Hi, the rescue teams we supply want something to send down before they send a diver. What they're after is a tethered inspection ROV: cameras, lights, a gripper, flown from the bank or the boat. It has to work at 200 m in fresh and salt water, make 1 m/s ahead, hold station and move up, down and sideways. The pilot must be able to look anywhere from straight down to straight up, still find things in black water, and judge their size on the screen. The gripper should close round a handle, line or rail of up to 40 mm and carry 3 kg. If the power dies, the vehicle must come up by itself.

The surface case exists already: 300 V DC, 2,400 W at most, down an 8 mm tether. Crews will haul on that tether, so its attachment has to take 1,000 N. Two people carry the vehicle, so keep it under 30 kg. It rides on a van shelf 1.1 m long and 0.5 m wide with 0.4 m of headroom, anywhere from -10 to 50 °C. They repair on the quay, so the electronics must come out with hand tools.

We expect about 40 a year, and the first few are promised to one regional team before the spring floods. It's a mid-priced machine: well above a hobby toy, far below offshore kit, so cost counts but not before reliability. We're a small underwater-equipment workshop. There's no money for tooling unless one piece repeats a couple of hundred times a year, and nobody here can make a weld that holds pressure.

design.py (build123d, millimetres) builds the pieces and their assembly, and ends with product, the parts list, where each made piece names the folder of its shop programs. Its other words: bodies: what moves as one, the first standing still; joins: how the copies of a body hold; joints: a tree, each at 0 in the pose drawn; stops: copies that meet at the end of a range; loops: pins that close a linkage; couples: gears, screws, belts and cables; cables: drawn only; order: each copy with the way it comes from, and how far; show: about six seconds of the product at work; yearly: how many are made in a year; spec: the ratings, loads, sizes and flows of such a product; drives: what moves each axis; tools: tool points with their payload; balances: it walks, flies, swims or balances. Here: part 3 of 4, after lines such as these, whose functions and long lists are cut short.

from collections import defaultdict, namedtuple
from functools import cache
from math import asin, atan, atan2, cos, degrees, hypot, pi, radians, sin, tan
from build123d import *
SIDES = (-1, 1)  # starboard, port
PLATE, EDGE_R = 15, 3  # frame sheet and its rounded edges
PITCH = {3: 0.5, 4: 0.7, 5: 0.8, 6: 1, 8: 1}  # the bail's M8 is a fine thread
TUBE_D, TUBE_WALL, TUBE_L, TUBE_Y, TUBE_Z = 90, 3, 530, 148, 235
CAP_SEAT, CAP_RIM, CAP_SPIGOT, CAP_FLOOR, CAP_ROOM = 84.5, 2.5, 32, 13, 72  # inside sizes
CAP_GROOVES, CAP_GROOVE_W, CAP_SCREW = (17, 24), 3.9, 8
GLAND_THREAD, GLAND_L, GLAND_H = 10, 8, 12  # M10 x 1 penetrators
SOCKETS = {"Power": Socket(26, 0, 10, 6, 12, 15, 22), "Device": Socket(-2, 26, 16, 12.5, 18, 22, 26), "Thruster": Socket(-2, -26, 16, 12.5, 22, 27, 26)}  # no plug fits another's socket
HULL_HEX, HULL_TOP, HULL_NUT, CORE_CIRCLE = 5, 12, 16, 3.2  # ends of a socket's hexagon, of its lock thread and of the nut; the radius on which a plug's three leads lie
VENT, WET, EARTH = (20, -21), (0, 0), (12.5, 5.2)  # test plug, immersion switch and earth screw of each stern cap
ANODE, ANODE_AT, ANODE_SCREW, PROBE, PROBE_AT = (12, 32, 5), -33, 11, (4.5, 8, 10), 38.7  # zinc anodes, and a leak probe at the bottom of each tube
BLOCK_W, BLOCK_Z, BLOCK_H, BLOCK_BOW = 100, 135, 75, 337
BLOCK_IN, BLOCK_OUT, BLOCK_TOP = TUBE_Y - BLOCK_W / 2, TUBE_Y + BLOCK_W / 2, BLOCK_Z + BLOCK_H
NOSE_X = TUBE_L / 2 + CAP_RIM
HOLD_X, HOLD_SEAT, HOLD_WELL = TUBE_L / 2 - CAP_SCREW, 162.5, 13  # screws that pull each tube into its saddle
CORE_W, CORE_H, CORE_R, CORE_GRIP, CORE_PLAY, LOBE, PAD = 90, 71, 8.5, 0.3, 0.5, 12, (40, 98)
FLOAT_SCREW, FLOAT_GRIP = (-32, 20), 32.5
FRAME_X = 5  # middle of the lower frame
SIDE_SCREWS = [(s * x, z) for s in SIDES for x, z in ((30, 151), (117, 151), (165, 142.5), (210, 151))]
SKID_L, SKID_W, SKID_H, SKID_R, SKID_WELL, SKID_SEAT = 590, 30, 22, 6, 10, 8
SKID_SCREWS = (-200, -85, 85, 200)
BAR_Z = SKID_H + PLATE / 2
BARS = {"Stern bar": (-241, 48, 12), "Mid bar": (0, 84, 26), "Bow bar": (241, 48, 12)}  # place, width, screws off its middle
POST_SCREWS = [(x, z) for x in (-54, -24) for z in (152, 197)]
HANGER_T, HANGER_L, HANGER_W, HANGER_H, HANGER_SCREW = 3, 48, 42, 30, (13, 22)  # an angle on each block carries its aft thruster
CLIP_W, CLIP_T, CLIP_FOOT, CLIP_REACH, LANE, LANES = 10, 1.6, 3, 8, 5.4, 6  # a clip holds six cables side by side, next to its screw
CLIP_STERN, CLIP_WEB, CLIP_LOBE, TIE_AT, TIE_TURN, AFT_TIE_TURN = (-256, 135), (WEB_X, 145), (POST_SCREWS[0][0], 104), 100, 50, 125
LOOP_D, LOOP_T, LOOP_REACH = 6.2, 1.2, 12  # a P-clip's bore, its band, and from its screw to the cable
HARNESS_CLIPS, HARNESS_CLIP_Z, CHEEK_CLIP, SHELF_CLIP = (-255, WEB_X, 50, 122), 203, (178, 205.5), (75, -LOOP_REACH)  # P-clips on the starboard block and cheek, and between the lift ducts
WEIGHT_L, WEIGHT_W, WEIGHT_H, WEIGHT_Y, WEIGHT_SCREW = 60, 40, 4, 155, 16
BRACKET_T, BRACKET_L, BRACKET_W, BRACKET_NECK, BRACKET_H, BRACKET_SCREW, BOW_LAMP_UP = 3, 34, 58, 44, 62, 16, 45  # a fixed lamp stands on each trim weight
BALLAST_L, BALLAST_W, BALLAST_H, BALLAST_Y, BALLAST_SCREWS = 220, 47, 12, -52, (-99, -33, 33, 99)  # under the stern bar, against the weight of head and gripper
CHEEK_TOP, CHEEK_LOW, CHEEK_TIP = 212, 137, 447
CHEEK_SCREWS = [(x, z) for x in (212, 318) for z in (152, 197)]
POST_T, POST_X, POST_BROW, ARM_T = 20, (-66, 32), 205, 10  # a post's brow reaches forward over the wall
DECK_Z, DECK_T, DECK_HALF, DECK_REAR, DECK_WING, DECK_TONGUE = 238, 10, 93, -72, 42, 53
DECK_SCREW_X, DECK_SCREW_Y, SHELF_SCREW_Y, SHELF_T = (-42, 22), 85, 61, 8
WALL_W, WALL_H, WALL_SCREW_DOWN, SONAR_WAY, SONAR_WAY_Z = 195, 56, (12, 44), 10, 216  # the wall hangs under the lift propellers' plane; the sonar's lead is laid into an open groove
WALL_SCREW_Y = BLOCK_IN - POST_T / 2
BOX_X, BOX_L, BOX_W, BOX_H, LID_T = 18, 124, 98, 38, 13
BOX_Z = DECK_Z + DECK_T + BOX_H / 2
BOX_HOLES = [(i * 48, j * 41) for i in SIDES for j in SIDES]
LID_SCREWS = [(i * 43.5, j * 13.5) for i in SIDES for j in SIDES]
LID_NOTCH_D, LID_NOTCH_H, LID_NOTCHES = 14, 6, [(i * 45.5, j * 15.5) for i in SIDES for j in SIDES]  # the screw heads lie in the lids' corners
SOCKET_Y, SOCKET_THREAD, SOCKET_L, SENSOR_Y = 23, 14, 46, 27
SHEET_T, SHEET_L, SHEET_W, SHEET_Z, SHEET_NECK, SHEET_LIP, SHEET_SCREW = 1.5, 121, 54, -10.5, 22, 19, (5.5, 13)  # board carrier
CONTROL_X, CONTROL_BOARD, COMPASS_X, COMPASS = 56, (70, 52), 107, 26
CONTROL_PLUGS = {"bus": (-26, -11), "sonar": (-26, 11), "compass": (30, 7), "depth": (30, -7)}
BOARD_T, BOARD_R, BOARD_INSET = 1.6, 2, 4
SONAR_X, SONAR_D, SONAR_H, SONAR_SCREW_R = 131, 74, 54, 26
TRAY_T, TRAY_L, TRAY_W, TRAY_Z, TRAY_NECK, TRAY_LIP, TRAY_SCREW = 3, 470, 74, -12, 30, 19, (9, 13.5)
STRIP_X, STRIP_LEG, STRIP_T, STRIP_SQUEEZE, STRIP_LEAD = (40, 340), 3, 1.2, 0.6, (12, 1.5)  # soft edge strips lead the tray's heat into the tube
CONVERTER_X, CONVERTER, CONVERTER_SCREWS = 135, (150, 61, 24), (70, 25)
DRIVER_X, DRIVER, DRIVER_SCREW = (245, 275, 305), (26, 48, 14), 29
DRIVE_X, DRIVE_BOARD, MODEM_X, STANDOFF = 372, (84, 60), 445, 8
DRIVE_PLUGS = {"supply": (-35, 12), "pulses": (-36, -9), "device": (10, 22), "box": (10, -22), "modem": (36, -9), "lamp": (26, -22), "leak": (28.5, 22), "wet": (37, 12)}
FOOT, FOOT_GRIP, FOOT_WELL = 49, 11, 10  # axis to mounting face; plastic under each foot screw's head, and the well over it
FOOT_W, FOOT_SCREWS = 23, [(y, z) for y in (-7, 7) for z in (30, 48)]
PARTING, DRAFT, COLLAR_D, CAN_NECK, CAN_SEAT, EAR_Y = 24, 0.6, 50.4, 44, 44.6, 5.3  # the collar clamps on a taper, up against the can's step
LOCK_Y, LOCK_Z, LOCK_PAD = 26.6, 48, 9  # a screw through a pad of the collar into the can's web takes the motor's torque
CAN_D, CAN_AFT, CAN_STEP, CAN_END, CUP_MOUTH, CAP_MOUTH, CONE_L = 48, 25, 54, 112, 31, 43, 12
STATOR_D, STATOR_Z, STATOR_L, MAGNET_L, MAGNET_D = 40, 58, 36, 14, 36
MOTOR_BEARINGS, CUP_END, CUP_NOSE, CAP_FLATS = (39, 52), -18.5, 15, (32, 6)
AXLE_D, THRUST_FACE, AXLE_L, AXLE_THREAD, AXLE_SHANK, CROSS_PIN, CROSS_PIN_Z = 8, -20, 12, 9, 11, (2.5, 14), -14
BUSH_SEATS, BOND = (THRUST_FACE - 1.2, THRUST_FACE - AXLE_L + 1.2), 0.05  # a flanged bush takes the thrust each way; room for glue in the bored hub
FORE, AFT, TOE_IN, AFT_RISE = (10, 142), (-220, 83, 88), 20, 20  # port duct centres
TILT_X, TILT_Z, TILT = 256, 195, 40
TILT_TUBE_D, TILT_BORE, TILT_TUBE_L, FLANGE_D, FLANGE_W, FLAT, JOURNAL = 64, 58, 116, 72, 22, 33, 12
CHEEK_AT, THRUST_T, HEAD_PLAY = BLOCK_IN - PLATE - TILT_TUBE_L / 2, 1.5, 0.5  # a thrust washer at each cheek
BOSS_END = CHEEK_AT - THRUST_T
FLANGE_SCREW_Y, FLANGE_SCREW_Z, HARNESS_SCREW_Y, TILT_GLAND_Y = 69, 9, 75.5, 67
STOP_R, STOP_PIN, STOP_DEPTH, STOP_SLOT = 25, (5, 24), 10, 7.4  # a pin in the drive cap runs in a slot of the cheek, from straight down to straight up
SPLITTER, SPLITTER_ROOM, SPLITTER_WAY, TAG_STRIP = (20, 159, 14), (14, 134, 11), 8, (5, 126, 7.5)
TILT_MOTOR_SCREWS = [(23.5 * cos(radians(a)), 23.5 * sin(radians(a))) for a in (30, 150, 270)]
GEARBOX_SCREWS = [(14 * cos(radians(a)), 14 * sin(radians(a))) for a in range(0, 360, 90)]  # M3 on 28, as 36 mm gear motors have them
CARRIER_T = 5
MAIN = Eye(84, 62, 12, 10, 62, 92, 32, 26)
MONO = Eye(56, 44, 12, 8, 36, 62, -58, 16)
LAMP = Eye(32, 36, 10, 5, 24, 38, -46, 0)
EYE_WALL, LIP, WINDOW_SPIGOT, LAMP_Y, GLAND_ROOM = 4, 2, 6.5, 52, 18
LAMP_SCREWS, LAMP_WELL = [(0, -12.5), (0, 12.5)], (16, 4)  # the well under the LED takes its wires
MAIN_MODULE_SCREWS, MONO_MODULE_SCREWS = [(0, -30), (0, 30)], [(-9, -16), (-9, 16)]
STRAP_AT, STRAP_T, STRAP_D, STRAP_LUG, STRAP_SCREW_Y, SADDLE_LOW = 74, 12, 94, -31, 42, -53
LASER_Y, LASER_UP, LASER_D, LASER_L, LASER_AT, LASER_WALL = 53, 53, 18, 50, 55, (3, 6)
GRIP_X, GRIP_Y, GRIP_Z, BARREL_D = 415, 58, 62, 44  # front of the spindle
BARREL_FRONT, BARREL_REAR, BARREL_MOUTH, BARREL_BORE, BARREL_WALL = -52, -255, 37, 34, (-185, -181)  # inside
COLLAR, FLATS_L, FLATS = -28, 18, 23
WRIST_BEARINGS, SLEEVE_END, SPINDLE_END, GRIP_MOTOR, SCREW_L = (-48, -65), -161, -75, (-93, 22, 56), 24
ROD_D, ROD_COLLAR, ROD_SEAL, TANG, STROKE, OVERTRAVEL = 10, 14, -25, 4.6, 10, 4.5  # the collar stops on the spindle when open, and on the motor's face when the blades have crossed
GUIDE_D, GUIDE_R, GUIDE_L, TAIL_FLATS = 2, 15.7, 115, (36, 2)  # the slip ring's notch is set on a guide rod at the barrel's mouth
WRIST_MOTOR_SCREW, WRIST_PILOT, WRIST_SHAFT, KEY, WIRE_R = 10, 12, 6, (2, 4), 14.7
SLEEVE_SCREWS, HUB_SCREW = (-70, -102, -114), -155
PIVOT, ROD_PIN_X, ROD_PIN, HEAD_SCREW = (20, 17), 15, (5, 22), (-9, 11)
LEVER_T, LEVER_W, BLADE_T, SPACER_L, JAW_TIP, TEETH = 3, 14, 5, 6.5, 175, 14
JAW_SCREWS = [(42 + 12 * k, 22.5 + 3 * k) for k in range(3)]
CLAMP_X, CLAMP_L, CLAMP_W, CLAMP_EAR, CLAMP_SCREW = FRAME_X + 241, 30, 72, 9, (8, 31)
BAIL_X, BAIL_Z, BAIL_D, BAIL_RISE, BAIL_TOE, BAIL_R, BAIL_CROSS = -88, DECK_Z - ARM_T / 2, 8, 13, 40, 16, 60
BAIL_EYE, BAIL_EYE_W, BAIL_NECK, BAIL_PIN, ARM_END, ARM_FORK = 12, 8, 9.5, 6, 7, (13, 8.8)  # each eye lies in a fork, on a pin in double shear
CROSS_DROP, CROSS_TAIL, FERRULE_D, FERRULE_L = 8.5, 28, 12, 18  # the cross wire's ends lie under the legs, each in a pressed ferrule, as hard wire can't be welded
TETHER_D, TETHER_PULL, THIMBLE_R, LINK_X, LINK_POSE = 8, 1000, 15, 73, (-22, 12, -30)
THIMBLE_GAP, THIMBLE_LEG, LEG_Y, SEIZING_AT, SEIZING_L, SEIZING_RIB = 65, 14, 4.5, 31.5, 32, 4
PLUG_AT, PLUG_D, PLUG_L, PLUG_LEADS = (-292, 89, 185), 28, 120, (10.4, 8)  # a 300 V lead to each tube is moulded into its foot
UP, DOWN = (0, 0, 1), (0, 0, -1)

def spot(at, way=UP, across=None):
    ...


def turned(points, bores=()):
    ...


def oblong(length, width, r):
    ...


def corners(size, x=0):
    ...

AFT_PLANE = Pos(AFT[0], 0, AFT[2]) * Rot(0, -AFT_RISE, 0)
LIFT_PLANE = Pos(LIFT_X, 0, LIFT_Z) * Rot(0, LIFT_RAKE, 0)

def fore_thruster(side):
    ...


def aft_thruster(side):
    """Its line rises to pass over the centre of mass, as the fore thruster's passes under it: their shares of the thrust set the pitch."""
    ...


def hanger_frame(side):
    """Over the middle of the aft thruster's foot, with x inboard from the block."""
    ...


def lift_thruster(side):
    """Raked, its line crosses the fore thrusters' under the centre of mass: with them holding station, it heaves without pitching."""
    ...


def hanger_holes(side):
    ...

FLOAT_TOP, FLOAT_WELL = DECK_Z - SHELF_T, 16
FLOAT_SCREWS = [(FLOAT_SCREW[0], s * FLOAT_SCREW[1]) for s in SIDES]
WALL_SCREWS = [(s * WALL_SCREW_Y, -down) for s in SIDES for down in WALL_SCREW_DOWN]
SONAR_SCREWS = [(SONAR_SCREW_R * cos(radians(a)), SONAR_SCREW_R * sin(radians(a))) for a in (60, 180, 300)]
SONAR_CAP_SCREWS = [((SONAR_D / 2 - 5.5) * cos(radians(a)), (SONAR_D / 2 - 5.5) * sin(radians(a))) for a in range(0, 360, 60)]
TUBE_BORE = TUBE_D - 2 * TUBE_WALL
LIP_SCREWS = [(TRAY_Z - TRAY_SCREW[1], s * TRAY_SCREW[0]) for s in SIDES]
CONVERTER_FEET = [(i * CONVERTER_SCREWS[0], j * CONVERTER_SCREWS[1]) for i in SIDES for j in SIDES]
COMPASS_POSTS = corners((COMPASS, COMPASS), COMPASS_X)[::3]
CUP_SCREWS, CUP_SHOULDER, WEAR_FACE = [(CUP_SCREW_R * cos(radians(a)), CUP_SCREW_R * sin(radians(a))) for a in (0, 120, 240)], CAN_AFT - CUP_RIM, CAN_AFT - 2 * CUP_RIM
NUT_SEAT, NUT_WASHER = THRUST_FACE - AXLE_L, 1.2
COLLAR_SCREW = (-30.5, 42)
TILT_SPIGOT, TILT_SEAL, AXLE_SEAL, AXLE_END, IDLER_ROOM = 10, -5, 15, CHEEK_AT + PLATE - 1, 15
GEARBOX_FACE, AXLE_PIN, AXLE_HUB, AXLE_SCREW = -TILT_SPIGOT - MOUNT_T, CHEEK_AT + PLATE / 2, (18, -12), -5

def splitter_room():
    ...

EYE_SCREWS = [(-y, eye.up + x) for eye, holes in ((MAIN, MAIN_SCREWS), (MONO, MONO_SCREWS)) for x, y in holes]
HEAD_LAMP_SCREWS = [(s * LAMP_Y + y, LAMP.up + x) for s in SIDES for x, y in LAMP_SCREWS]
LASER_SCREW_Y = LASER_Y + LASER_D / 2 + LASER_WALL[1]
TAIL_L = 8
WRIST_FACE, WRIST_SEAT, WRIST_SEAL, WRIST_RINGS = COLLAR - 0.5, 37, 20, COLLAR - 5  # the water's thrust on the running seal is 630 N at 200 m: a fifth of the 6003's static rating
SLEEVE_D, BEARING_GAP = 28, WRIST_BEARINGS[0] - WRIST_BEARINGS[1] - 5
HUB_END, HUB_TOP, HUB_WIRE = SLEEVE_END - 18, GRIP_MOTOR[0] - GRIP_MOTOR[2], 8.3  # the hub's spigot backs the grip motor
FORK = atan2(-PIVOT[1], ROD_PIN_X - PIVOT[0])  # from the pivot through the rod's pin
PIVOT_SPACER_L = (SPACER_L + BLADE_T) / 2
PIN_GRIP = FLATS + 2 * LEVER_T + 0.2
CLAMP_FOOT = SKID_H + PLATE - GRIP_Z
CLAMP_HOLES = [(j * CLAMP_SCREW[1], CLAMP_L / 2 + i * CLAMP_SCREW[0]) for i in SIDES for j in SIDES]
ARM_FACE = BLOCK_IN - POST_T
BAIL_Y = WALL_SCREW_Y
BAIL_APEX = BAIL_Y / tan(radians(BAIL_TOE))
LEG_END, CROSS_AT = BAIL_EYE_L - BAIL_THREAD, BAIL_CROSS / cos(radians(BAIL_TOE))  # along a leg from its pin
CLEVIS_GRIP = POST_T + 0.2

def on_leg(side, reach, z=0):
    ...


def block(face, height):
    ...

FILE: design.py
def heat_strip():
    """A channel on the tray's edge; its back lies against the tube, and tapers at the ends."""
    half, edge, d = (STRIP_X[1] - STRIP_X[0]) / 2, TRAY_W / 2, TUBE_BORE + 2 * STRIP_SQUEEZE
    back = turned([(0, -half), (d - 2 * STRIP_LEAD[1], -half), (d, STRIP_LEAD[0] - half), (d, half - STRIP_LEAD[0]), (d - 2 * STRIP_LEAD[1], half), (0, half)])
    with BuildPart() as part:
        with BuildSketch(Plane.YZ):
            with Locations((edge - STRIP_LEG, 0)):
                Rectangle(10, TRAY_T + 2 * STRIP_T, align=(Align.MIN, Align.CENTER))
            Rectangle(TRAY_W, TRAY_T, mode=Mode.SUBTRACT)
        extrude(amount=half, both=True)
        add(spot((0, 0, TRAY_T / 2 - TRAY_Z), (1, 0, 0), UP) * back, mode=Mode.INTERSECT)
    return part.part


def earth_tag():
    with BuildPart() as part:
        with BuildSketch():
            Circle(4)
            Rectangle(6, 3, align=(Align.MIN, Align.CENTER))
            Circle(4.3 / 2, mode=Mode.SUBTRACT)
        extrude(amount=0.8)
        with Locations((8, 0, 2.2)):
            Cylinder(2, 6, rotation=(0, 90, 0))
    return part.part


def thimble():
    with BuildPart() as part:
        with BuildSketch(Plane.XZ.rotated((0, 0, THIMBLE_GAP))), Locations((THIMBLE_R, 0)):
            Circle(TETHER_D / 2 + 1)
            Circle(TETHER_D / 2 + 0.1, mode=Mode.SUBTRACT)
            Rectangle(TETHER_D, 2 * TETHER_D, align=(Align.MIN, Align.CENTER), mode=Mode.SUBTRACT)
        revolve(axis=Axis.Z, revolution_arc=360 - 2 * THIMBLE_GAP)
        for end in part.faces().filter_by(GeomType.PLANE).sort_by(Axis.X)[-2:]:
            extrude(end, THIMBLE_LEG)
    return part.part


def chain_link():
    with BuildPart() as part:
        with BuildSketch(Plane.XY.offset(-2)):
            SlotOverall(38, 19)
            SlotOverall(30, 11, mode=Mode.SUBTRACT)
        extrude(amount=4)
        fillet(part.edges().filter_by(Plane.XY), 1.9)
        with Locations((0, 7.5)):
            Cylinder(3, 12, rotation=(0, 90, 0))  # screw gate
    return part.part


def terminal_strip():
    return block(oblong(*TAG_STRIP[:2], 0.5), TAG_STRIP[2])


def splitter_potting():
    with BuildPart() as part:
        extrude(splitter_room(), SPLITTER_ROOM[2])
        add(terminal_strip(), mode=Mode.SUBTRACT)
    return part.part


def tether_eye():
    """The length of tether that runs from the sleeve's top round the thimble and back."""
    gap = radians(THIMBLE_GAP)
    x, y, top = THIMBLE_R * cos(gap), THIMBLE_R * sin(gap), SEIZING_AT + SEIZING_L
    with BuildPart() as part:
        with BuildLine() as path:
            for s in SIDES:
                FilletPolyline((top, s * LEG_Y), (x + (y - LEG_Y) * tan(gap), s * LEG_Y), (x, s * y), radius=3 * TETHER_D)
            ThreePointArc((x, y), (-THIMBLE_R, 0), (x, -y))
        with BuildSketch(Plane.YZ.offset(top)), Locations((LEG_Y, 0)):
            Circle(TETHER_D / 2)
        sweep(path=path.wire())
    return part.part


def tether_plug():
    foot = [(TETHER_D, PLUG_LEADS[1]), PLUG_LEADS, (PLUG_LEADS[0], 0), (PLUG_LEADS[0] + 3.6, 0)]
    return turned(foot + [(PLUG_D - 4, 22), (PLUG_D, 40), (PLUG_D, 62), (PLUG_D - 2, 63), (PLUG_D, 64), (PLUG_D, 92), (PLUG_D - 7, PLUG_L - 2), (PLUG_D - 11, PLUG_L), (TETHER_D, PLUG_L)])


def tether_sleeve():
    """Cast round both legs of the eye, with ribs: the full pull of 1000 N puts 0.6 MPa on the bond."""
    with BuildPart() as part:
        for z in range(0, SEIZING_L, SEIZING_RIB):
            for less, height in ((0, SEIZING_RIB - 1), (2, SEIZING_RIB)):
                with BuildSketch(Plane.XY.offset(z)):
                    SlotOverall(29 - z / 4 - less, 20 - z / 4 - less)
                extrude(amount=height)
        with BuildSketch(), GridLocations(2 * LEG_Y, 0, 2, 1):
            Circle(TETHER_D / 2 + 0.015)
        extrude(amount=SEIZING_L, mode=Mode.SUBTRACT)
    return part.part


# ---------------------------------------------------------------- where each copy goes, and in which order
places, bodies, cans = defaultdict(list), defaultdict(list), {}
joins, joints, stops, drives, couples, loops = [], [], [], [], [], []
bodies["frame"] = []
HERE, FORWARD, AFTWARD = Location(), (1, 0, 0), (-1, 0, 0)
SIDE_NAME = {-1: "starboard", 1: "port"}

def point(frame, at=(0, 0, 0)):
    return [round(v, 3) for v in (frame * Pos(*at)).position]


def heading(frame, way=UP):
    return [round(v, 5) for v in ((frame * Pos(*way)).position - frame.position).normalized()]


def at_z(z):
    return Pos(0, 0, z)


class Bench:
    """A sub-assembly in its own frame: notes each copy's place, its body and the way it comes in."""

    def __init__(self, name, frame=HERE, body="frame"):
        self.name, self.frame, self.body, self.steps = name, frame, body, []

    def copy(self, piece, place=HERE, body=None):
        places[piece].append(self.frame * place)
        bodies[body or self.body].append(f"{piece}-{len(places[piece])}")
        return bodies[body or self.body][-1]

    def step(self, names, way, travel):
        self.steps.append({"put": names, "from": heading(self.frame, way), "travel": travel} if self.steps else {"put": names})

    def put(self, piece, place=HERE, way=UP, travel=60, body=None):
        name = self.copy(piece, place, body)
        self.step([name], way, travel)
        return name

    def screws(self, piece, spots, way, body=None, travel=20):
        names = [self.copy(piece, spot(at, way), body) for at in spots]
        self.step(names, way, max(travel, float(piece.rpartition("x")[2]) + 4 if "screw" in piece else 0))
        return names

    def pair(self, pieces, place, pair_bodies, way, travel=60):
        names = [self.copy(piece, place, body) for piece, body in zip(pieces, pair_bodies)]
        self.step(names, way, travel)
        return names

    def laid(self, piece, place, how, body=None):
        """What is poured, tied or threaded where it lies."""
        name = self.copy(piece, place, body)
        self.steps.append({"put": [name], "in_place": how})
        return name

    def bearing(self, size, place, inner_body, outer_body, way):
        return self.pair((f"Bearing {size} inner ring", f"Bearing {size} outer ring"), place, (inner_body, outer_body), way)

    def aside(self, name, place=HERE, body=None):
        return Bench(f"{self.name} {name}", self.frame * place, body or self.body)

    def fit(self, group, way, travel=60):
        first = not any("put" in s for s in self.steps)
        self.steps.append({"group": group.name, "steps": group.steps})
        self.steps.append({"put": ["@" + group.name]} if first else {"put": ["@" + group.name], "from": heading(self.frame, way), "travel": travel})

    def sealed(self, name, piece, place, seal, seats, way, travel=30, body=None):
        """A piece that gets its O-rings before it goes in."""
        group = self.aside(name, place, body)
        copy = group.put(piece)
        for z in seats:
            group.put(seal, at_z(z), UP if z > 0 else DOWN, 40)
        self.fit(group, way, travel)
        return copy


def hinge(name, on, moves, frame, at=(0, 0, 0), way=UP, **more):
    joints.append({"name": name, "type": "hinge", "on": on, "moves": moves, "at": point(frame, at), "axis": heading(frame, way), **more})


def thruster(name, frame, side):
    rotor, bench = name + " rotor", Bench(name + " thruster", frame)
    can = cans[name] = bench.put("Motor can")
    races = [bench.bearing(688, at_z(MOTOR_BEARINGS[0]), rotor, "frame", DOWN)]
    shaft = bench.put("Motor shaft", HERE, DOWN, 100, rotor)  # a tube through the empty second seat backs the inner ring
    races += [bench.bearing(688, at_z(MOTOR_BEARINGS[1]), rotor, "frame", UP)]  # pressed by both rings at once, with the shaft's end on the anvil
    inner = bench.put("Inner magnet", HERE, DOWN, 30, rotor)
    magnets = bench.put("Thruster rotor", at_z(STATOR_Z - 1), UP, 60, rotor)
    stator = bench.put("Thruster stator", at_z(STATOR_Z))
    bench.sealed("cap", "Motor cap", at_z(CAN_END), "O-ring 40x2", [-3.6], UP)
    bench.put("Penetrator", at_z(CAN_END + CONE_L), UP, 15)  # cap and penetrator turn freely round the lead; its gland is tightened last
    duct = bench.put("Duct", HERE, DOWN, 90)
    wall = bench.aside("cup")
    cup = wall.put("Separating cup")
    wall.put("O-ring 28x2", at_z(CAN_AFT + 3.6), UP, 40)
    pressed = [wall.put("Propeller axle", HERE, DOWN, 20), wall.put("Cross pin", spot((-CROSS_PIN[1] / 2, 0, CROSS_PIN_Z), FORWARD), FORWARD, 20)]
    wall.put("Wear sleeve", HERE, DOWN, 70)
    bench.fit(wall, DOWN, 70)
    bench.screws("Countersunk screw M3x12", [(x, y, WEAR_FACE) for x, y in CUP_SCREWS], DOWN, travel=70)
    bench.screws("Button screw M4x12", [(0, LOCK_Y + 0.02, LOCK_Z)], (0, 1, 0))
    for piece, s in (("Cap screw M3x16", 1), ("Lock nut M3", -1)):
        bench.screws(piece, [(COLLAR_SCREW[0], s * (EAR_Y + 0.02), COLLAR_SCREW[1])], (0, s, 0))
    blades = bench.aside("propeller", body=rotor)
    propeller = blades.put("Right propeller" if side > 0 else "Left propeller")
    bushes = [blades.put("Propeller bush", spot((0, 0, z), way), way) for z, way in zip(BUSH_SEATS, (UP, DOWN))]
    outer = blades.put("Outer magnet", HERE, UP, 30)
    bushes += [blades.put("Front bush", at_z(MAGNET_L), UP, 15)]
    bench.fit(blades, DOWN, 70)
    bench.screws("Wide washer M5", [(0, 0, NUT_SEAT)], DOWN)
    bench.screws("Lock nut M5", [(0, 0, NUT_SEAT - NUT_WASHER)], DOWN)
    joins.extend([piece, cup, "press"] for piece in pressed)
    joins.extend([[stator, can, "glue"], [magnets, shaft, "glue"], [inner, shaft, "glue"], [duct, can, "clamp"]] + [[piece, propeller, "glue"] for piece in (outer, *bushes)])
    joins.append([outer, inner, "magnet"])
    joins.extend([[race, seat, "press"] for pair in races for race, seat in zip(pair, (shaft, can))])
    hinge(name, "frame", rotor, frame)
    drives.append({"joint": name, "by": [stator, magnets], "rated": 0.45, "peak": 0.48, "speed": 28800})
    return bench


def foot_screws(bench, frame, grip=FOOT_GRIP, length=25):
    bench.screws(f"Tapping screw 4.2x{length}", [point(frame, (FOOT + grip, y, z)) for y, z in FOOT_SCREWS], heading(frame, FORWARD))


def tray_frame(side):
    return Pos(CAP_FLOOR - TUBE_L / 2, side * TUBE_Y, TUBE_Z + TRAY_Z)


def stern_frame(side):
    return spot((-TUBE_L / 2, side * TUBE_Y, TUBE_Z), AFTWARD, UP)


def mount_board(bench, piece, x, posts, sheet, under, height):
    for name in [bench.put(f"Standoff M3x{height}", Pos(px, py, under), DOWN, 12) for px, py in posts]:
        joins.append([name, sheet, "press"])
    bench.put(piece, Pos(x, 0, under + height), UP, 20)
    bench.screws("Button screw M3x6", [(px, py, under + height + BOARD_T) for px, py in posts], UP)


def float_tube(side):
    name, axis = SIDE_NAME[side], Pos(0, side * TUBE_Y, TUBE_Z)
    seats = [-g - CAP_GROOVE_W / 2 for g in CAP_GROOVES]
    rack = Bench(name + " tray", tray_frame(side))
    tray = rack.put("Tray", Rot(180, 0, 0))
    mount_board(rack, "Drive board", DRIVE_X, corners(DRIVE_BOARD, DRIVE_X), tray, -TRAY_T, STANDOFF)
    for s in SIDES:
        joins.append([rack.put("Heat strip", Pos(sum(STRIP_X) / 2, 0, -TRAY_T / 2) * Rot(0, 0, 90 - 90 * s), (0, s, 0), 10), tray, "glue"])
    rack.put("Converter", Pos(CONVERTER_X, 0))
    modules = [("Thruster driver", x) for x in DRIVER_X] + [("Tether modem", MODEM_X)]
    for piece, x in modules:
        rack.put(piece, Pos(x, 0))
    rack.screws("Button screw M3x6", [(CONVERTER_X + x, y, 3) for x, y in CONVERTER_FEET] + [(x, s * DRIVER_SCREW, 3) for _, x in modules for s in SIDES], UP)
    stern = Bench(name + " stern cap", stern_frame(side))
    cap = stern.put("Stern cap")
    for z in seats:
        stern.put("O-ring 79.5x3", at_z(z), DOWN, 30)
    stern.put("Wet contact", Pos(*WET, CAP_RIM), UP, 15)
    for kind, size in SOCKETS.items():
        stern.put(f"{kind} socket", Pos(size.up, side * size.out, CAP_RIM), UP, 20)
    stern.put("Test plug", Pos(*VENT, CAP_RIM), UP, 15)
    stern.put("Anode", Pos(ANODE_AT, 0, CAP_RIM), UP, 15)
    stern.screws("Cap screw M4x12", [(ANODE_AT, s * ANODE_SCREW, CAP_RIM + ANODE[2]) for s in SIDES], UP)
    joins.append([stern.put("Leak probe", spot((-PROBE_AT, 0, -CAP_SPIGOT), DOWN, FORWARD), DOWN, 15), cap, "glue"])
    stern.put("Earth tag", spot((*EARTH, -CAP_FLOOR), DOWN, (*EARTH, 0)), DOWN, 30)
    stern.screws("Cap screw M4x8", [(*EARTH, -CAP_FLOOR - 0.8)], DOWN)
    stern.fit(rack, DOWN, 30)
    stern.screws("Cap screw M4x10", [(x, y, -CAP_FLOOR - TRAY_T) for x, y in LIP_SCREWS], DOWN)
    bench = Bench(name + " tube", axis)
    bench.put("Float tube", spot((0, 0, 0), FORWARD, UP))
    bench.fit(stern, AFTWARD, TRAY_L + 30)
    bow = bench.sealed("bow cap", "Bow cap", spot((TUBE_L / 2, 0, 0), FORWARD, UP), "O-ring 79.5x3", seats, FORWARD, 40)
    bench.screws("Countersunk screw M3x8", [(s * HOLD_X, 0, TUBE_D / 2) for s in SIDES], UP)
    joins.append([bench.put("Nose", spot((NOSE_X, 0, 0), FORWARD), FORWARD, 25), bow, "glue"])
    return bench


def upright(y):
    """Frame of a plate that stands lengthwise, its top face to starboard."""
    return spot((0, y, 0), (0, -1, 0), FORWARD)


def half(side):
    name, inward = SIDE_NAME[side], (0, -side, 0)
    bench = Bench(name + " half")
    block = bench.put(f"{name.capitalize()} block", Pos(0, side * TUBE_Y, BLOCK_Z))
    for piece in ("Stern", name.capitalize(), "Bow"):
        joins.append([bench.put(f"{piece} core", Pos(0, side * TUBE_Y, BLOCK_Z), DOWN, CORE_H + 5), block, "press"])
    for piece, t, holes, fastener in (("Cheek", PLATE, CHEEK_SCREWS, "Button screw M5x30"), (f"{name.capitalize()} post", POST_T, POST_SCREWS, "Button screw M5x35")):
        bench.put(piece, upright(side * (BLOCK_IN - t / 2) + t / 2), inward, 20)
        bench.screws(fastener, [(x, side * (BLOCK_IN - t), z) for x, z in holes], inward)
    bench.fit(thruster(name + " fore", fore_thruster(side), side), DOWN, 30)
    foot_screws(bench, fore_thruster(side))
    hanger = bench.aside("hanger")
    hanger.put(f"{name.capitalize()} hanger", hanger_frame(side))
    hanger.fit(thruster(name + " aft", aft_thruster(side), side), heading(AFT_PLANE, DOWN), 30)
    foot_screws(hanger, aft_thruster(side), HANGER_T, 16)
    bench.fit(hanger, inward, 60)
    bench.screws("Cap screw M5x14", [(p.X, side * (BLOCK_IN - HANGER_T), p.Z) for p in hanger_holes(side)], inward)
    bench.fit(float_tube(side), UP, 40)
    bench.screws("Washer M6", [(s * HOLD_X, side * TUBE_Y, HOLD_SEAT) for s in SIDES], DOWN, travel=35)
    bench.screws("Cap screw M6x40", [(s * HOLD_X, side * TUBE_Y, HOLD_SEAT - 1.6) for s in SIDES], DOWN, travel=70)
    return bench


HEAD = Pos(TILT_X, 0, TILT_Z) * Rot(0, TILT, 0)
EYE_AT, LED_SEAT = FLAT + CARRIER_T, LAMP.floor + LAMP_WELL[1]


def eye(name, size, frame, body):
    """A camera or lamp in its sealed housing."""
    kind, bench = name.split()[-1].capitalize(), Bench(name, frame, body)
    housing = bench.put(f"{kind} housing")
    bench.put("Penetrator", spot((size.gland, 0, 0), DOWN), DOWN, 15)
    if size is LAMP:
        joins.append([bench.put("LED module", at_z(LED_SEAT), UP, 30), housing, "glue"])
    else:
        bench.put("Colour camera" if size is MAIN else "Monochrome camera", at_z(size.floor))
        bench.screws("Cap screw M3x8", [(x, y, size.floor + 2.5) for x, y in (MAIN_MODULE_SCREWS if size is MAIN else MONO_MODULE_SCREWS)], UP)
    bench.sealed("window", f"{kind} window", at_z(size.length), f"O-ring {size.d - 2 * EYE_WALL - 3}x2", [-3.2], UP, 15)
    bench.put(f"{kind} bezel", at_z(size.length), UP, 25)
    return bench, housing


def head_eye(name, size, y=0):
    return eye(name, size, HEAD * spot((EYE_AT, y, size.up), FORWARD, UP), "head")


def camera_head():
    head = Bench("camera head", HEAD, "head")
    ends = {s: spot((0, s * TILT_TUBE_L / 2, 0), (0, s, 0), FORWARD) for s in SIDES}
    drive, level = head.aside("drive", ends[-1]), Rot(0, 0, TILT + 90)
    cap = drive.put("Drive cap")
    drive.put("O-ring 55x2", at_z(TILT_SEAL), DOWN, 15)
    pin = drive.put("Stop pin", Pos(0, -STOP_R, FLANGE_W - STOP_DEPTH), UP, 15)
    inner, outer = drive.bearing(6801, at_z(2), "frame", "head", DOWN)
    unit = drive.aside("motor")
    case, shaft = unit.copy("Tilt motor", at_z(GEARBOX_FACE)), unit.copy("Tilt motor shaft", level * at_z(GEARBOX_FACE), "frame")
    unit.step([case, shaft], UP, 0)
    unit.put("Motor mount", at_z(GEARBOX_FACE), UP, 25)
    unit.screws("Countersunk screw M3x10", [(x, y, -TILT_SPIGOT) for x, y in GEARBOX_SCREWS], UP)
    axle = unit.put("Tilt axle", level, UP, 25, "frame")
    unit.screws("Set screw M5x6", [point(level, (AXLE_HUB[0] / 2, 0, AXLE_SCREW))], heading(level, FORWARD), "frame")
    unit.put("O-ring 9.5x1.5", at_z(AXLE_SEAL), UP, 30, "frame")
    drive.fit(unit, DOWN)
    drive.screws("Cap screw M3x10", [(x, y, GEARBOX_FACE) for x, y in TILT_MOTOR_SCREWS], DOWN)
    head.put("Tilt tube", spot((0, 0, 0), (0, 1, 0)))
    head.fit(drive, (0, -1, 0), 100)
    head.sealed("idler", "Idler cap", ends[1], "O-ring 55x2", [TILT_SEAL], (0, 1, 0))
    head.put("Penetrator", spot((0, TILT_GLAND_Y, -FLAT), DOWN), DOWN, 15)
    for s in SIDES:
        head.put("Thrust washer", ends[s] * at_z(BOSS_END - HEAD_PLAY / 2 * (s > 0)), (0, s, 0), 20)
    face = head.aside("carrier")
    face.put("Camera carrier", spot((FLAT, 0, 0), FORWARD, (0, 1, 0)))
    main, housing = head_eye("main", MAIN)
    collar = Bench("laser strap", HEAD * spot((STRAP_AT, 0, MAIN.up), FORWARD, (0, 1, 0)), "head")
    strap = collar.put("Laser strap")
    for s in SIDES:
        collar.put("Laser pointer", Pos(s * LASER_Y, LASER_UP, LASER_AT - STRAP_AT))
        collar.screws("Set screw M3x6", [(s * (LASER_SCREW_Y - 0.03), LASER_UP, STRAP_T / 2)], (s, 0, 0))
    main.fit(collar, DOWN, 70)
    saddle = main.put("Camera saddle", spot((0, 0, STRAP_AT - EYE_AT), UP, (0, -1, 0)), AFTWARD, 20)
    main.screws("Cap screw M4x30", [(SADDLE_LOW, s * STRAP_SCREW_Y, STRAP_AT - EYE_AT + STRAP_T / 2) for s in SIDES], AFTWARD)
    face.fit(main, FORWARD, 30)
    face.fit(head_eye("mono", MONO)[0], FORWARD, 70)
    face.screws("Countersunk screw M4x12", [(FLAT, y, up) for y, up in EYE_SCREWS], AFTWARD)
    for s in SIDES:
        face.fit(head_eye(SIDE_NAME[s] + " lamp", LAMP, s * LAMP_Y)[0], FORWARD, 70)
    face.screws("Cap screw M3x10", [(FLAT, y, up) for y, up in HEAD_LAMP_SCREWS], AFTWARD)
    head.fit(face, FORWARD, 30)
    head.screws("Cap screw M4x12", [(EYE_AT, i * FLANGE_SCREW_Y, j * FLANGE_SCREW_Z) for i in SIDES for j in SIDES], FORWARD)
    splitter = head.aside("splitter", spot((-FLAT, 0, 0), AFTWARD, UP))
    trough = splitter.put("Harness splitter")
    floor = at_z(SPLITTER[2] - SPLITTER_ROOM[2])
    joins.extend([piece, trough, "glue"] for piece in (splitter.put("Terminal strip", floor, UP, 15), splitter.laid("Splitter potting", floor, "poured")))
    head.fit(splitter, AFTWARD, 20)
    head.screws("Cap screw M3x20", [(-FLAT - SPLITTER[2], s * HARNESS_SCREW_Y, 0) for s in SIDES], AFTWARD)
    stops.extend({"joint": "tilt", "at": TILT + s * 90, "between": [pin, "Cheek-1"]} for s in SIDES)
    joins.append([inner, axle, "glue"])  # medium-strength anaerobic retaining compound, with activator, on the seat only
    joins.extend([[outer, cap, "press"], [pin, cap, "press"], [strap, housing, "clamp"], [saddle, housing, "clamp"]])
    hinge("tilt", "frame", "head", HEAD, way=(0, -1, 0), range=[TILT - 90, TILT + 90])
    drives.append({"joint": "tilt", "by": [case, shaft], "rated": 2.5, "peak": 4, "speed": 48})
    return head


GRIPPER = spot((GRIP_X, GRIP_Y, GRIP_Z), FORWARD, (0, 1, 0))
JAWS = Pos(GRIP_X, GRIP_Y, GRIP_Z)
JAW_RANGE = [round(degrees(atan2(-PIVOT[1], ROD_PIN_X + way - PIVOT[0]) - FORK), 1) for way in (-OVERTRAVEL, STROKE)]
GRIP_PEAK = 800  # at its current limit the rod gives 55 N at mid jaw and 105 N at the root


def jaw(side):
    """The starboard jaw has one blade, which passes between the two of the port jaw."""
    name = SIDE_NAME[side] + " jaw"
    bench = Bench(name, JAWS * Rot(90 - 90 * side, 0, 0), name)
    layers = [("Jaw blade", BLADE_T)] if side < 0 else [("Jaw blade", BLADE_T), ("Jaw spacer", SPACER_L), ("Jaw blade", BLADE_T)]
    layers = [("Jaw lever", LEVER_T), *layers, ("Jaw lever", LEVER_T)]
    top = sum(t for _, t in layers) / 2
    z = -top
    for piece, t in layers:
        for at in JAW_SCREWS if piece == "Jaw spacer" else [(0, 0)]:
            bench.put(piece, Pos(*at, z), UP, 15)
        z += t
    bench.screws("Button screw M4x18" if side < 0 else "Button screw M4x30", [(x, y, side * top) for x, y in JAW_SCREWS], (0, 0, side))
    bench.screws("Lock nut M4", [(x, y, -side * top) for x, y in JAW_SCREWS], (0, 0, -side))
    hinge(name, "wrist", name, bench.frame, (*PIVOT, 0), range=JAW_RANGE)
    loops.append({"between": [name, "rod"], "type": "slot", "at": point(JAWS, (ROD_PIN_X, 0, 0)), "axis": list(UP), "along": heading(bench.frame, (cos(FORK), sin(FORK), 0))})
    return bench


def gripper():
    bench = Bench("gripper", GRIPPER)
    barrel = bench.put("Barrel")
    wrist_drive = bench.pair(("Wrist motor", "Wrist motor shaft"), at_z(BARREL_WALL[0]), ("frame", "wrist"), DOWN, 100)
    bench.screws("Countersunk screw M3x8", [(s * WRIST_MOTOR_SCREW, 0, BARREL_WALL[1]) for s in SIDES], UP)
    joins.append([bench.put("Guide rod", Pos(0, -GUIDE_R, BARREL_WALL[0]), UP, 140), barrel, "glue"])
    head = bench.aside("head", body="wrist")
    spindle = head.put("Spindle")
    head.put("O-ring 17x2", at_z(WRIST_RINGS), DOWN)
    collar = head.aside("cap", body="frame")
    cap = collar.put("Wrist cap")
    collar.put("O-ring 34x2", at_z(BARREL_FRONT - 3.6), DOWN, 20)
    races = [collar.bearing(6003, at_z(WRIST_BEARINGS[0]), "wrist", "frame", UP)]
    collar.put("Bearing spacer", at_z(WRIST_BEARINGS[1] + 5), DOWN, 30, "wrist")
    races += [collar.bearing(6803, at_z(WRIST_BEARINGS[1]), "wrist", "frame", DOWN)]
    collar.sealed("bush", "Seal bush", HERE, "O-ring 34x2", [WRIST_RINGS], UP, 15)
    head.fit(collar, DOWN)
    ram = head.aside("rod", body="rod")
    rod = ram.put("Push rod")
    ram.put("O-ring 7.5x1.5", at_z(ROD_SEAL), UP)
    head.fit(ram, DOWN, 110)
    pin = head.put("Rod pin", spot((0, -ROD_PIN[1] / 2, ROD_PIN_X), (0, 1, 0)), (0, 1, 0), 25, "rod")
    head.put("Motor sleeve", HERE, DOWN, 30)
    grip_drive = head.pair(("Grip motor", "Lead screw"), at_z(GRIP_MOTOR[0]), ("wrist", "lead screw"), DOWN, 100)
    end = head.aside("hub")
    hub = end.put("Wrist hub")
    joins.append([end.put("Wire bush", Pos(-HUB_WIRE, 0, SLEEVE_END), UP, 15), hub, "glue"])
    head.fit(end, DOWN, 20)
    for s in SIDES:
        head.screws("Countersunk screw M3x8", [(0, s * SLEEVE_D / 2, HUB_SCREW)], (0, s, 0))
    head.screws("Set screw M3x6", [(SLEEVE_D / 2, 0, SLEEVE_SCREWS[0])], FORWARD)
    head.screws("Set screw M3x3", [(SLEEVE_D / 2, 0, z) for z in SLEEVE_SCREWS[1:]], FORWARD)
    rings = head.pair(("Slip ring stator", "Slip ring rotor"), at_z(HUB_END + 2), ("frame", "wrist"), DOWN, 25)
    bench.fit(head, UP, 140)  # the slip ring's wires are drawn out through the open tail meanwhile; turning the head finds the key before the cap's thread starts
    bench.sealed("tail", "Tail cap", spot((0, 0, BARREL_REAR), DOWN), "O-ring 34x2", [-3.6], DOWN)
    bench.put("Penetrator", spot((0, 0, BARREL_REAR - TAIL_L), DOWN), DOWN, 15)
    tool = Bench("tool", JAWS, "wrist")
    tool.steps = bench.steps
    for s in SIDES:
        tool.put("Head plate", at_z(s * (FLATS + LEVER_T) / 2 - LEVER_T / 2), (0, 0, s), 15)
    tool.put("Anode", Pos(HEAD_SCREW[0], 0, -FLATS / 2 - LEVER_T - ANODE[2]), DOWN, 15)
    for s, piece, grip in ((-1, "Button screw M4x16", LEVER_T + ANODE[2]), (1, "Button screw M4x12", LEVER_T)):
        tool.screws(piece, [(HEAD_SCREW[0], j * HEAD_SCREW[1], s * (FLATS / 2 + grip)) for j in SIDES], (0, 0, s))
    for s in SIDES:
        tool.fit(jaw(s), (-cos(FORK), -s * sin(FORK), 0), 40)
    for z in (BLADE_T / 2 + LEVER_T + 0.05, -BLADE_T / 2 - LEVER_T - 0.05 - PIVOT_SPACER_L):
        tool.put("Pivot spacer", Pos(PIVOT[0], -PIVOT[1], z), (0, -1, 0), 25)
    for s in SIDES:
        tool.put("Pivot pin", Pos(PIVOT[0], s * PIVOT[1], FLATS / 2 + LEVER_T), UP, 35)
        tool.put("E-clip", Pos(PIVOT[0], s * PIVOT[1], FLATS / 2 + LEVER_T - PIN_GRIP - 0.75), AFTWARD, 8)
    joins.extend([[pin, rod, "press"], [rings[1], hub, "glue"]] + [[race, seat, "press"] for pair in races for race, seat in zip(pair, (spindle, cap))])
    first = len(joints) - 2
    hinge("wrist", "frame", "wrist", GRIPPER)
    hinge("lead screw", "wrist", "lead screw", GRIPPER)
    joints.append({"name": "grip", "type": "slide", "on": "wrist", "moves": "rod", "at": point(GRIPPER), "axis": list(FORWARD), "range": [-OVERTRAVEL, STROKE]})
    stops.extend({"joint": "grip", "at": at, "between": [rod, piece]} for at, piece in ((-OVERTRAVEL, grip_drive[0]), (STROKE, spindle)))
    joints[first:] = joints[first + 2:] + joints[first:first + 2]
    couples.append({"follows": "lead screw", "drive": "grip", "ratio": -360 / PITCH[6], "between": [grip_drive[1], rod]})
    drives.extend([{"joint": "wrist", "by": wrist_drive, "rated": 1.5, "peak": 3, "speed": 120}, {"joint": "grip", "by": grip_drive, "rated": 350, "peak": GRIP_PEAK, "speed": 3}])
    return bench, barrel


BOX, SONAR_LEAD_SEAT = Pos(BOX_X, 0, BOX_Z), Pos(*SHELF_CLIP, FLOAT_TOP - LOOP_T)
SHEET = BOX * Pos(-BOX_L / 2, 0, SHEET_Z)
BAIL = Pos(BAIL_X, 0, BAIL_Z) * Rot(0, BAIL_RISE, 0) * Rot(0, 0, 180)
LINK_SEAT = BAIL * Pos(LINK_X, (BAIL_APEX - LINK_X) * tan(radians(BAIL_TOE)), 0) * Rot(0, 0, -BAIL_TOE)
LINK = LINK_SEAT * Rot(*LINK_POSE) * spot((0, 0, 13.5 - BAIL_D / 2), FORWARD, UP)
THIMBLE = LINK * spot((9.8 + THIMBLE_R, 0, 0), (0, 1, 0), FORWARD)
SEIZING = THIMBLE * spot((SEIZING_AT, 0, 0), FORWARD, (0, 1, 0))


def control_box():
    bench = Bench("control box", BOX)
    bench.put("Control box")
    for s, piece in zip(SIDES, ("Rear lid", "Front lid")):
        cover = bench.aside(piece.lower(), spot((s * BOX_L / 2, 0, 0), (-s, 0, 0), (0, -s, 0)))
        cover.put(piece)
        cover.put("Lid O-ring", HERE, UP, 10)
        if s > 0:
            cover.put("Depth sensor", spot((SENSOR_Y, 0, -LID_T), DOWN), DOWN, 20)
        else:
            sockets = [(j * SOCKET_Y, 0, -LID_T) for j in SIDES]
            for at in sockets:
                cover.pair(("Box socket", "Locking ring"), spot(at, DOWN), (None, None), DOWN, 20)
            rack = Bench("board carrier", SHEET)
            sheet = rack.put("Board carrier")
            mount_board(rack, "Control board", CONTROL_X, corners(CONTROL_BOARD, CONTROL_X), sheet, 0, 6)
            mount_board(rack, "Compass", COMPASS_X, COMPASS_POSTS, sheet, 0, 6)
            cover.fit(rack, UP, 20)
            cover.screws("Cap screw M3x8", [(j * SHEET_SCREW[0], SHEET_Z + SHEET_SCREW[1], SHEET_T) for j in SIDES], UP)
        bench.fit(cover, (s, 0, 0), BOX_L + 10)
        bench.screws("Cap screw M3x14", [(s * (BOX_L / 2 + LID_T - LID_NOTCH_H), y, z) for y, z in LID_SCREWS], (s, 0, 0))
    return bench


def deck():
    bench, under = Bench("deck"), DECK_Z - SHELF_T
    bench.put("Deck", at_z(DECK_Z))
    bench.put("Sonar shelf", at_z(under), DOWN, 20)
    bench.screws("Countersunk screw M5x25", [(0, s * SHELF_SCREW_Y, DECK_Z + DECK_T) for s in SIDES], UP)
    bench.screws("Lock nut M5", [(0, s * SHELF_SCREW_Y, under) for s in SIDES], DOWN)
    bench.fit(control_box(), UP, 20)
    bench.screws("Cap screw M5x30", [(BOX_X + x, y, under) for x, y in BOX_HOLES], DOWN)
    bench.put("Sonar", Pos(SONAR_X, 0, DECK_Z))
    bench.screws("Button screw M4x16", [(SONAR_X + x, y, under) for x, y in SONAR_SCREWS], DOWN)
    bench.screws("Button screw M3x6", [(SONAR_X + x, y, DECK_Z + SONAR_H) for x, y in SONAR_CAP_SCREWS], UP)
    bench.put("P-clip", SONAR_LEAD_SEAT, DOWN, 15)
    bench.screws("Cap screw M4x8", [point(SONAR_LEAD_SEAT)], DOWN)
    bench.put("Deck float", HERE, DOWN, 20)
    bench.screws("Wide washer M4", [(x, y, under - FLOAT_GRIP) for x, y in FLOAT_SCREWS], DOWN, travel=70)
    bench.screws("Cap screw M4x50", [(x, y, under - FLOAT_GRIP - 1) for x, y in FLOAT_SCREWS], DOWN, travel=120)
    return bench


def bail():
    bench = Bench("bail", BAIL, "bail")
    wire = bench.put("Bail")
    shackle = Bench("link", LINK, "link")
    link = shackle.put("Tether link")
    joins.append([shackle.put("Thimble", LINK.inverse() * THIMBLE, (0, 1, 0), 20), link, "linked"])
    shackle.steps[-1]["turn"] = {"at": point(THIMBLE), "axis": heading(THIMBLE), "angle": 180}
    bench.fit(shackle, (-cos(radians(BAIL_TOE)), sin(radians(BAIL_TOE)), 0), 110)
    cross = bench.put("Cross wire", at_z(-CROSS_DROP), DOWN, 20)
    for s in SIDES:
        way = Vector(on_leg(s, 0)) - Vector(on_leg(s, 1))
        sleeve = bench.put("Ferrule", spot(on_leg(s, CROSS_AT - CROSS_TAIL + FERRULE_L + 1, -CROSS_DROP / 2), way, UP), tuple(way), 60)
        joins.extend([sleeve, piece, "crimp"] for piece in (wire, cross))
        bench.put("Bail eye", Pos(0, s * BAIL_Y, 0) * Rot(90 - 90 * s, 0, 0) * at_z(-BAIL_EYE / 2), tuple(way), 15)
    hinge("bail", "frame", "bail", BAIL, way=(0, -1, 0), slack=True)
    hinge("link", "bail", "link", LINK_SEAT, way=FORWARD, slack=True)  # under pull it also slides along the wire to the tip
    return bench


def bow_lamp(side):
    return spot((CLAMP_X - BRACKET_SCREW + BRACKET_T, side * WEIGHT_Y, SKID_H + PLATE + WEIGHT_H + BOW_LAMP_UP), FORWARD, UP)

def clips(side):
    """Under the block, from the stern forward. The first two hold their leads inboard of the screw, the last outboard."""
    return [spot((x, side * y, BLOCK_Z), DOWN, (side * way, 0, 0)) for (x, y), way in ((CLIP_STERN, 1), (CLIP_WEB, 1), (CLIP_LOBE, -1))]


def tied_cans(side):
    """The fore, lift and aft thruster, each turned so that x points to the leads on its can."""
    return fore_thruster(side) * Rot(0, 0, side * TIE_TURN), lift_thruster(side) * Rot(0, 0, side * TIE_TURN), aft_thruster(side) * Rot(0, 0, -side * AFT_TIE_TURN)


HARNESS_SEATS = [spot(at, (0, 1, 0), AFTWARD) for at in [(x, -BLOCK_IN, HARNESS_CLIP_Z) for x in HARNESS_CLIPS] + [(CHEEK_CLIP[0], PLATE - BLOCK_IN, CHEEK_CLIP[1])]]
BOX_LEAD_SEATS = [seat * at_z(2 * LOOP_T) * Rot(180, 0, 0) for seat in HARNESS_SEATS[:2]]  # on the same screws, with the loop downward


def vehicle():
    rov = Bench("vehicle")
    rov.fit(half(-1), UP)
    rov.fit(camera_head(), (0, 1, 0), 30)
    rov.fit(half(1), (0, 1, 0), 30)
    rov.screws("Cap screw M5x30", [(TILT_X, PLATE / 2 - BLOCK_IN, CHEEK_TOP)], UP)
    wall = rov.copy("Thruster wall", LIFT_PLANE * spot((-FOOT, 0, 0), AFTWARD, (0, -1, 0)))
    rov.steps.append({"put": [wall], "path": [[round(WALL_H * v, 1) for v in heading(LIFT_PLANE, FORWARD)], [0, 0, 180]]})
    rov.screws("Button screw M5x30", [point(LIFT_PLANE, (-FOOT, y, z)) for y, z in WALL_SCREWS], heading(LIFT_PLANE, FORWARD))
    for seats in (HARNESS_SEATS, BOX_LEAD_SEATS):
        rov.step([rov.copy("P-clip", seat) for seat in seats], (0, 1, 0), 15)
    rov.screws("Cap screw M4x10", [point(seat, (0, 0, LOOP_T * (1 + (k < len(BOX_LEAD_SEATS))))) for k, seat in enumerate(HARNESS_SEATS)], (0, 1, 0))
    for s in SIDES:
        rov.fit(thruster(SIDE_NAME[s] + " lift", lift_thruster(s), s), heading(LIFT_PLANE), 240)
        foot_screws(rov, lift_thruster(s))
    for s in SIDES:
        rov.put("Bail arm", Pos(0, s * WALL_SCREW_Y, BAIL_Z) * Rot(90 - 90 * s, 0, 0), UP, 70)
    rov.fit(deck(), UP, 160)
    rov.screws("Countersunk screw M5x35", [(x, s * DECK_SCREW_Y, DECK_Z + DECK_T) for x in DECK_SCREW_X for s in SIDES], UP)
    rov.fit(bail(), (-1, 0, 1))
    for s in SIDES:
        rov.screws("Bail pivot", [(BAIL_X, s * ARM_FACE, BAIL_Z)], (0, -s, 0), travel=25)
        rov.put("E-clip", spot((BAIL_X, s * (ARM_FACE + CLEVIS_GRIP + 0.05), BAIL_Z), (0, s, 0), DOWN), UP, 8)
    for s in SIDES:
        for kind, size in SOCKETS.items():
            rov.put(f"{kind} plug", stern_frame(s) * Pos(size.up, s * size.out, CAP_RIM), AFTWARD, 20)
        for clip, way in zip(clips(s), (AFTWARD, DOWN, DOWN)):
            rov.put("Cable clip", clip, way, 100)
        rov.screws("Button screw M4x12", [point(clip, (0, 0, CLIP_FOOT)) for clip in clips(s)], DOWN)
        for name, can in zip(("fore", "lift", "aft"), tied_cans(s)):
            joins.append([rov.laid("Cable tie", can * at_z(TIE_AT), "tied"), cans[f"{SIDE_NAME[s]} {name}"], "tie"])
    stern = Bench("stern bar", Pos(FRAME_X + BARS["Stern bar"][0], 0, SKID_H))
    stern.put("Stern bar")
    stern.put("Ballast bar", Pos(0, BALLAST_Y, -BALLAST_H), DOWN, 20)
    stern.screws("Countersunk screw M4x20", [(0, BALLAST_Y + y, -BALLAST_H) for y in BALLAST_SCREWS], DOWN)
    bow = Bench("bow bar")
    bow.put("Bow bar", Pos(CLAMP_X, 0, SKID_H))
    for s in SIDES:
        bow.put("Trim weight", Pos(CLAMP_X, s * WEIGHT_Y, SKID_H + PLATE), UP, 20)
        bow.put("Lamp bracket", Pos(CLAMP_X - BRACKET_SCREW, s * WEIGHT_Y, SKID_H + PLATE + WEIGHT_H), UP, 20)
        bow.screws("Cap screw M5x20", [(CLAMP_X, s * WEIGHT_Y + j * WEIGHT_SCREW, SKID_H + PLATE + WEIGHT_H + BRACKET_T) for j in SIDES], UP)
        bow.fit(eye(SIDE_NAME[s] + " bow lamp", LAMP, bow_lamp(s), "frame")[0], FORWARD, 30)
        bow.screws("Cap screw M3x8", [point(bow_lamp(s), (x, y, -BRACKET_T)) for x, y in LAMP_SCREWS], AFTWARD)
    clamp = spot((CLAMP_X - CLAMP_L / 2, GRIP_Y, GRIP_Z), FORWARD, (0, 1, 0))
    base = bow.put("Clamp base", clamp, UP, 20)
    bow.screws("Cap screw M4x25", [point(clamp, (x, CLAMP_FOOT - PLATE, z)) for x, z in CLAMP_HOLES], DOWN)
    tool, barrel = gripper()
    bow.fit(tool, UP, 40)
    joins.extend([half, barrel, "clamp"] for half in (base, bow.put("Clamp cap", clamp, UP, 40)))
    bow.screws("Button screw M4x20", [point(clamp, (x, CLAMP_EAR, z)) for x, z in CLAMP_HOLES], UP)  # low heads: the second camera swings over them
    for s in SIDES:
        rov.put("Side plate", spot((FRAME_X, s * BLOCK_OUT, 0), (0, s, 0), (-s, 0, 0)), (0, s, 0), 20)
        rov.screws("Countersunk screw M5x30", [(FRAME_X + x, s * (BLOCK_OUT + PLATE), z) for x, z in SIDE_SCREWS], (0, s, 0))
    for name, (x, _, off) in BARS.items():
        if name == "Mid bar":
            rov.put(name, Pos(FRAME_X + x, 0, SKID_H), DOWN, 30)
        else:
            rov.fit(bow if name == "Bow bar" else stern, DOWN, 80)
        for s in SIDES:
            rov.screws("Countersunk screw M5x30", [(FRAME_X + x + j * off, s * (BLOCK_OUT + PLATE), BAR_Z) for j in SIDES], (0, s, 0))
    for s in SIDES:
        y = s * (BLOCK_OUT + PLATE / 2)
        rov.put("Skid", Pos(FRAME_X, y, 0), DOWN, 15)
        rov.screws("Cap screw M5x25", [(FRAME_X + x, y, SKID_SEAT) for x in SKID_SCREWS], DOWN)
    bight = rov.laid("Tether eye", THIMBLE, "threaded", "link")
    joins.append([rov.laid("Tether sleeve", SEIZING, "poured", "link"), bight, "glue"])
    rov.put("Tether plug", Pos(*PLUG_AT), UP, 60, "plug")
    joints.append({"name": "plug", "type": "ball", "on": "frame", "moves": "plug", "at": list(PLUG_AT), "axis": list(UP), "range": [-10, 10], "slack": True})  # the plug hangs on the tether's slack tail alone
    return rov.steps


order = vehicle()


# ---------------------------------------------------------------- cables
def bent(corners, radius, frame=HERE, body="frame"):
    """The points of a cable that runs straight from corner to corner, round arcs of that radius."""
    p = [Vector(point(frame, c)) for c in corners]
    ways = [(b - a).normalized() for a, b in zip(p, p[1:])]
    stops = [(p[0], ways[0])]
    for corner, a, b in zip(p[1:], ways, ways[1:]):
        reach = radius * tan(radians(a.get_angle(b)) / 2)
        stops += [(corner - a * reach, a), (corner + b * reach, b)] if reach > 0.05 else [(corner, a)]
    stops.append((p[-1], ways[-1]))
    stops = [s for s, before in zip(stops, [None] + stops) if not before or (s[0] - before[0]).length > 0.5]
    return [[body, [round(v, 2) for v in at], [round(v, 4) for v in way]] for at, way in stops]


def cable(d, corners, frame=HERE, body="frame", finish="black rubber"):
    return {"d": d, "finish": finish, "through": bent(corners, 3.2 * d, frame, body)}


BOARD_TOP, CONVERTER_IN = STANDOFF - TRAY_T + BOARD_T, CONVERTER_X - CONVERTER[0] / 2 + 10
SOCKET_END = BOX_X - BOX_L / 2 - LID_T - SOCKET_L
STATOR_END, CAN_LOOP = STATOR_Z + STATOR_L + 1.5, CAN_END + CONE_L + GLAND_H + 16
SOCKET_TAIL, DROP_X = GLAND_L - CAP_RIM - CAP_FLOOR, -NOSE_X - SOCKETS["Thruster"].length - 16  # behind the plugs the leads turn down to the clips
CORES = [(CORE_CIRCLE * cos(radians(a)), CORE_CIRCLE * sin(radians(a))) for a in (0, 120, 240)]  # the leads in a plug: the upper, the outboard and the inboard one
LEAD_LANES = {"lamp": 0, "fore": 1, "gripper": 2, "lift": 3, "power": 4, "aft": 5}  # in the clips, from outboard


def mirrored(side, corners):
    return [(x, side * y, z) for x, y, z in corners]


def socket(side, kind, core, x):
    return x, side * (TUBE_Y + SOCKETS[kind].out + core[1]), TUBE_Z + SOCKETS[kind].up + core[0]


def from_tube(side, kind, core, inside, x):
    """From a terminal in the tube, through its socket and plug, aft to x."""
    return [point(tray_frame(side), at) for at in mirrored(side, inside)] + [socket(side, kind, core, at) for at in (CAP_SPIGOT - TUBE_L / 2, x)]


def clipped(side, lead, x, count=3):
    """Down at x, and forward through so many clips."""
    lanes = LEAD_LANES[lead], LEAD_LANES[lead], LEAD_LANES["power"] - LEAD_LANES[lead]
    seats = [point(clip, (0, CLIP_REACH + lane * LANE, LANE / 2)) for clip, lane in zip(clips(side)[:count], lanes)]
    way = [(at + reach, y, z) for at, y, z in seats for reach in (-CLIP_W, CLIP_W + 3)]
    return [(x, *way[0][1:])] + way[1:]


def looped(seats):
    """Through these P-clips, against their x."""
    return [point(seat, (-reach, LOOP_REACH, -LOOP_D / 2)) for seat in seats for reach in (-CLIP_W, CLIP_W)]


def past_fore_duct(side, off):
    """Along the block's inner edge, outside the duct and beside its foot."""
    return [(x, side * (BLOCK_IN + 6 + off), BLOCK_Z - LANE / 2) for x in (FORE[0], FORE[0] + FOOT)]


def along_can(can, off, start):
    """Under the tie, and round into the penetrator."""
    return [point(can, at) for at in ((CAN_D / 2 + LANE / 2, off, start), (CAN_D / 2 + LANE / 2, off, CAN_END), (33, off, CAN_END + 15), (33, off, CAN_LOOP), (0, 0, CAN_LOOP), (0, 0, STATOR_END))]


def onto_drive_board(name, height):
    x, y = DRIVE_PLUGS[name]
    return [(DRIVE_X + x, y, height), (DRIVE_X + x, y, BOARD_TOP)]


def off_control_board(name, height):
    x, y = CONTROL_PLUGS[name]
    return [(CONTROL_X + x, y, 6 + BOARD_T), (CONTROL_X + x, y, height)]


def to_board(side, name, y, height):
    """From a plug of the drive board, aft over the converter at y outboard of the tube's axis."""
    return mirrored(side, onto_drive_board(name, height))[::-1] + [(DRIVER_X[2] + 20, y, height), (56, y, 28.5)]


def from_device_socket(side, core, k, to_x):
    """The k-th thin tail of the device socket, along the outboard side of the converter."""
    y, z = SOCKETS["Device"].out + core[1], SOCKETS["Device"].up + core[0] - TRAY_Z + k
    return mirrored(side, [(SOCKET_TAIL, y, z), (8, y, z), (30, 33, 20 + 2 * k), (to_x, 33, 20 + 2 * k)])


def into_box(side):
    return [(SOCKET_END - 19, side * SOCKET_Y, BOX_Z), (BOX_X - BOX_L / 2 + 8, side * SOCKET_Y, BOX_Z), point(SHEET, off_control_board("sonar" if side > 0 else "bus", 0)[0])]


def thruster_cables(side):
    """The three leads are moulded into one plug."""
    fore, lift, aft = tied_cans(side)
    ways = [(CORES[1], -13, clipped(side, "fore", DROP_X) + past_fore_duct(side, -LANE / 2) + along_can(fore, side * LANE / 2, 85)),
            (CORES[0], -18.5, clipped(side, "lift", DROP_X - 6) + along_can(lift, -side * LANE / 2, 80)),
            (CORES[2], -24, clipped(side, "aft", DROP_X, 2) + along_can(aft, 0, 92))]
    return [cable(5, from_tube(side, "Thruster", core, [(driver, 0.85 * y, DRIVER[2]), (driver, y, 31), (56, y, 31)], way[0][0]) + way) for driver, (core, y, way) in zip(DRIVER_X, ways)]


def bow_lamp_cable(side):
    """It is moulded into the device plug, beside the lead of the gripper, or those of head and box."""
    can = [point(tied_cans(side)[0], (CAN_D / 2 + LANE / 2, -side * LANE / 2, z)) for z in (85, CAN_END + 5)]
    way = [socket(side, "Device", CORES[1], x) for x in (GLAND_L - NOSE_X, DROP_X)] + clipped(side, "lamp", DROP_X) + past_fore_duct(side, LANE / 2)
    return cable(4, way + can + [point(bow_lamp(side), (0, 0, z)) for z in (-40, LED_SEAT)])
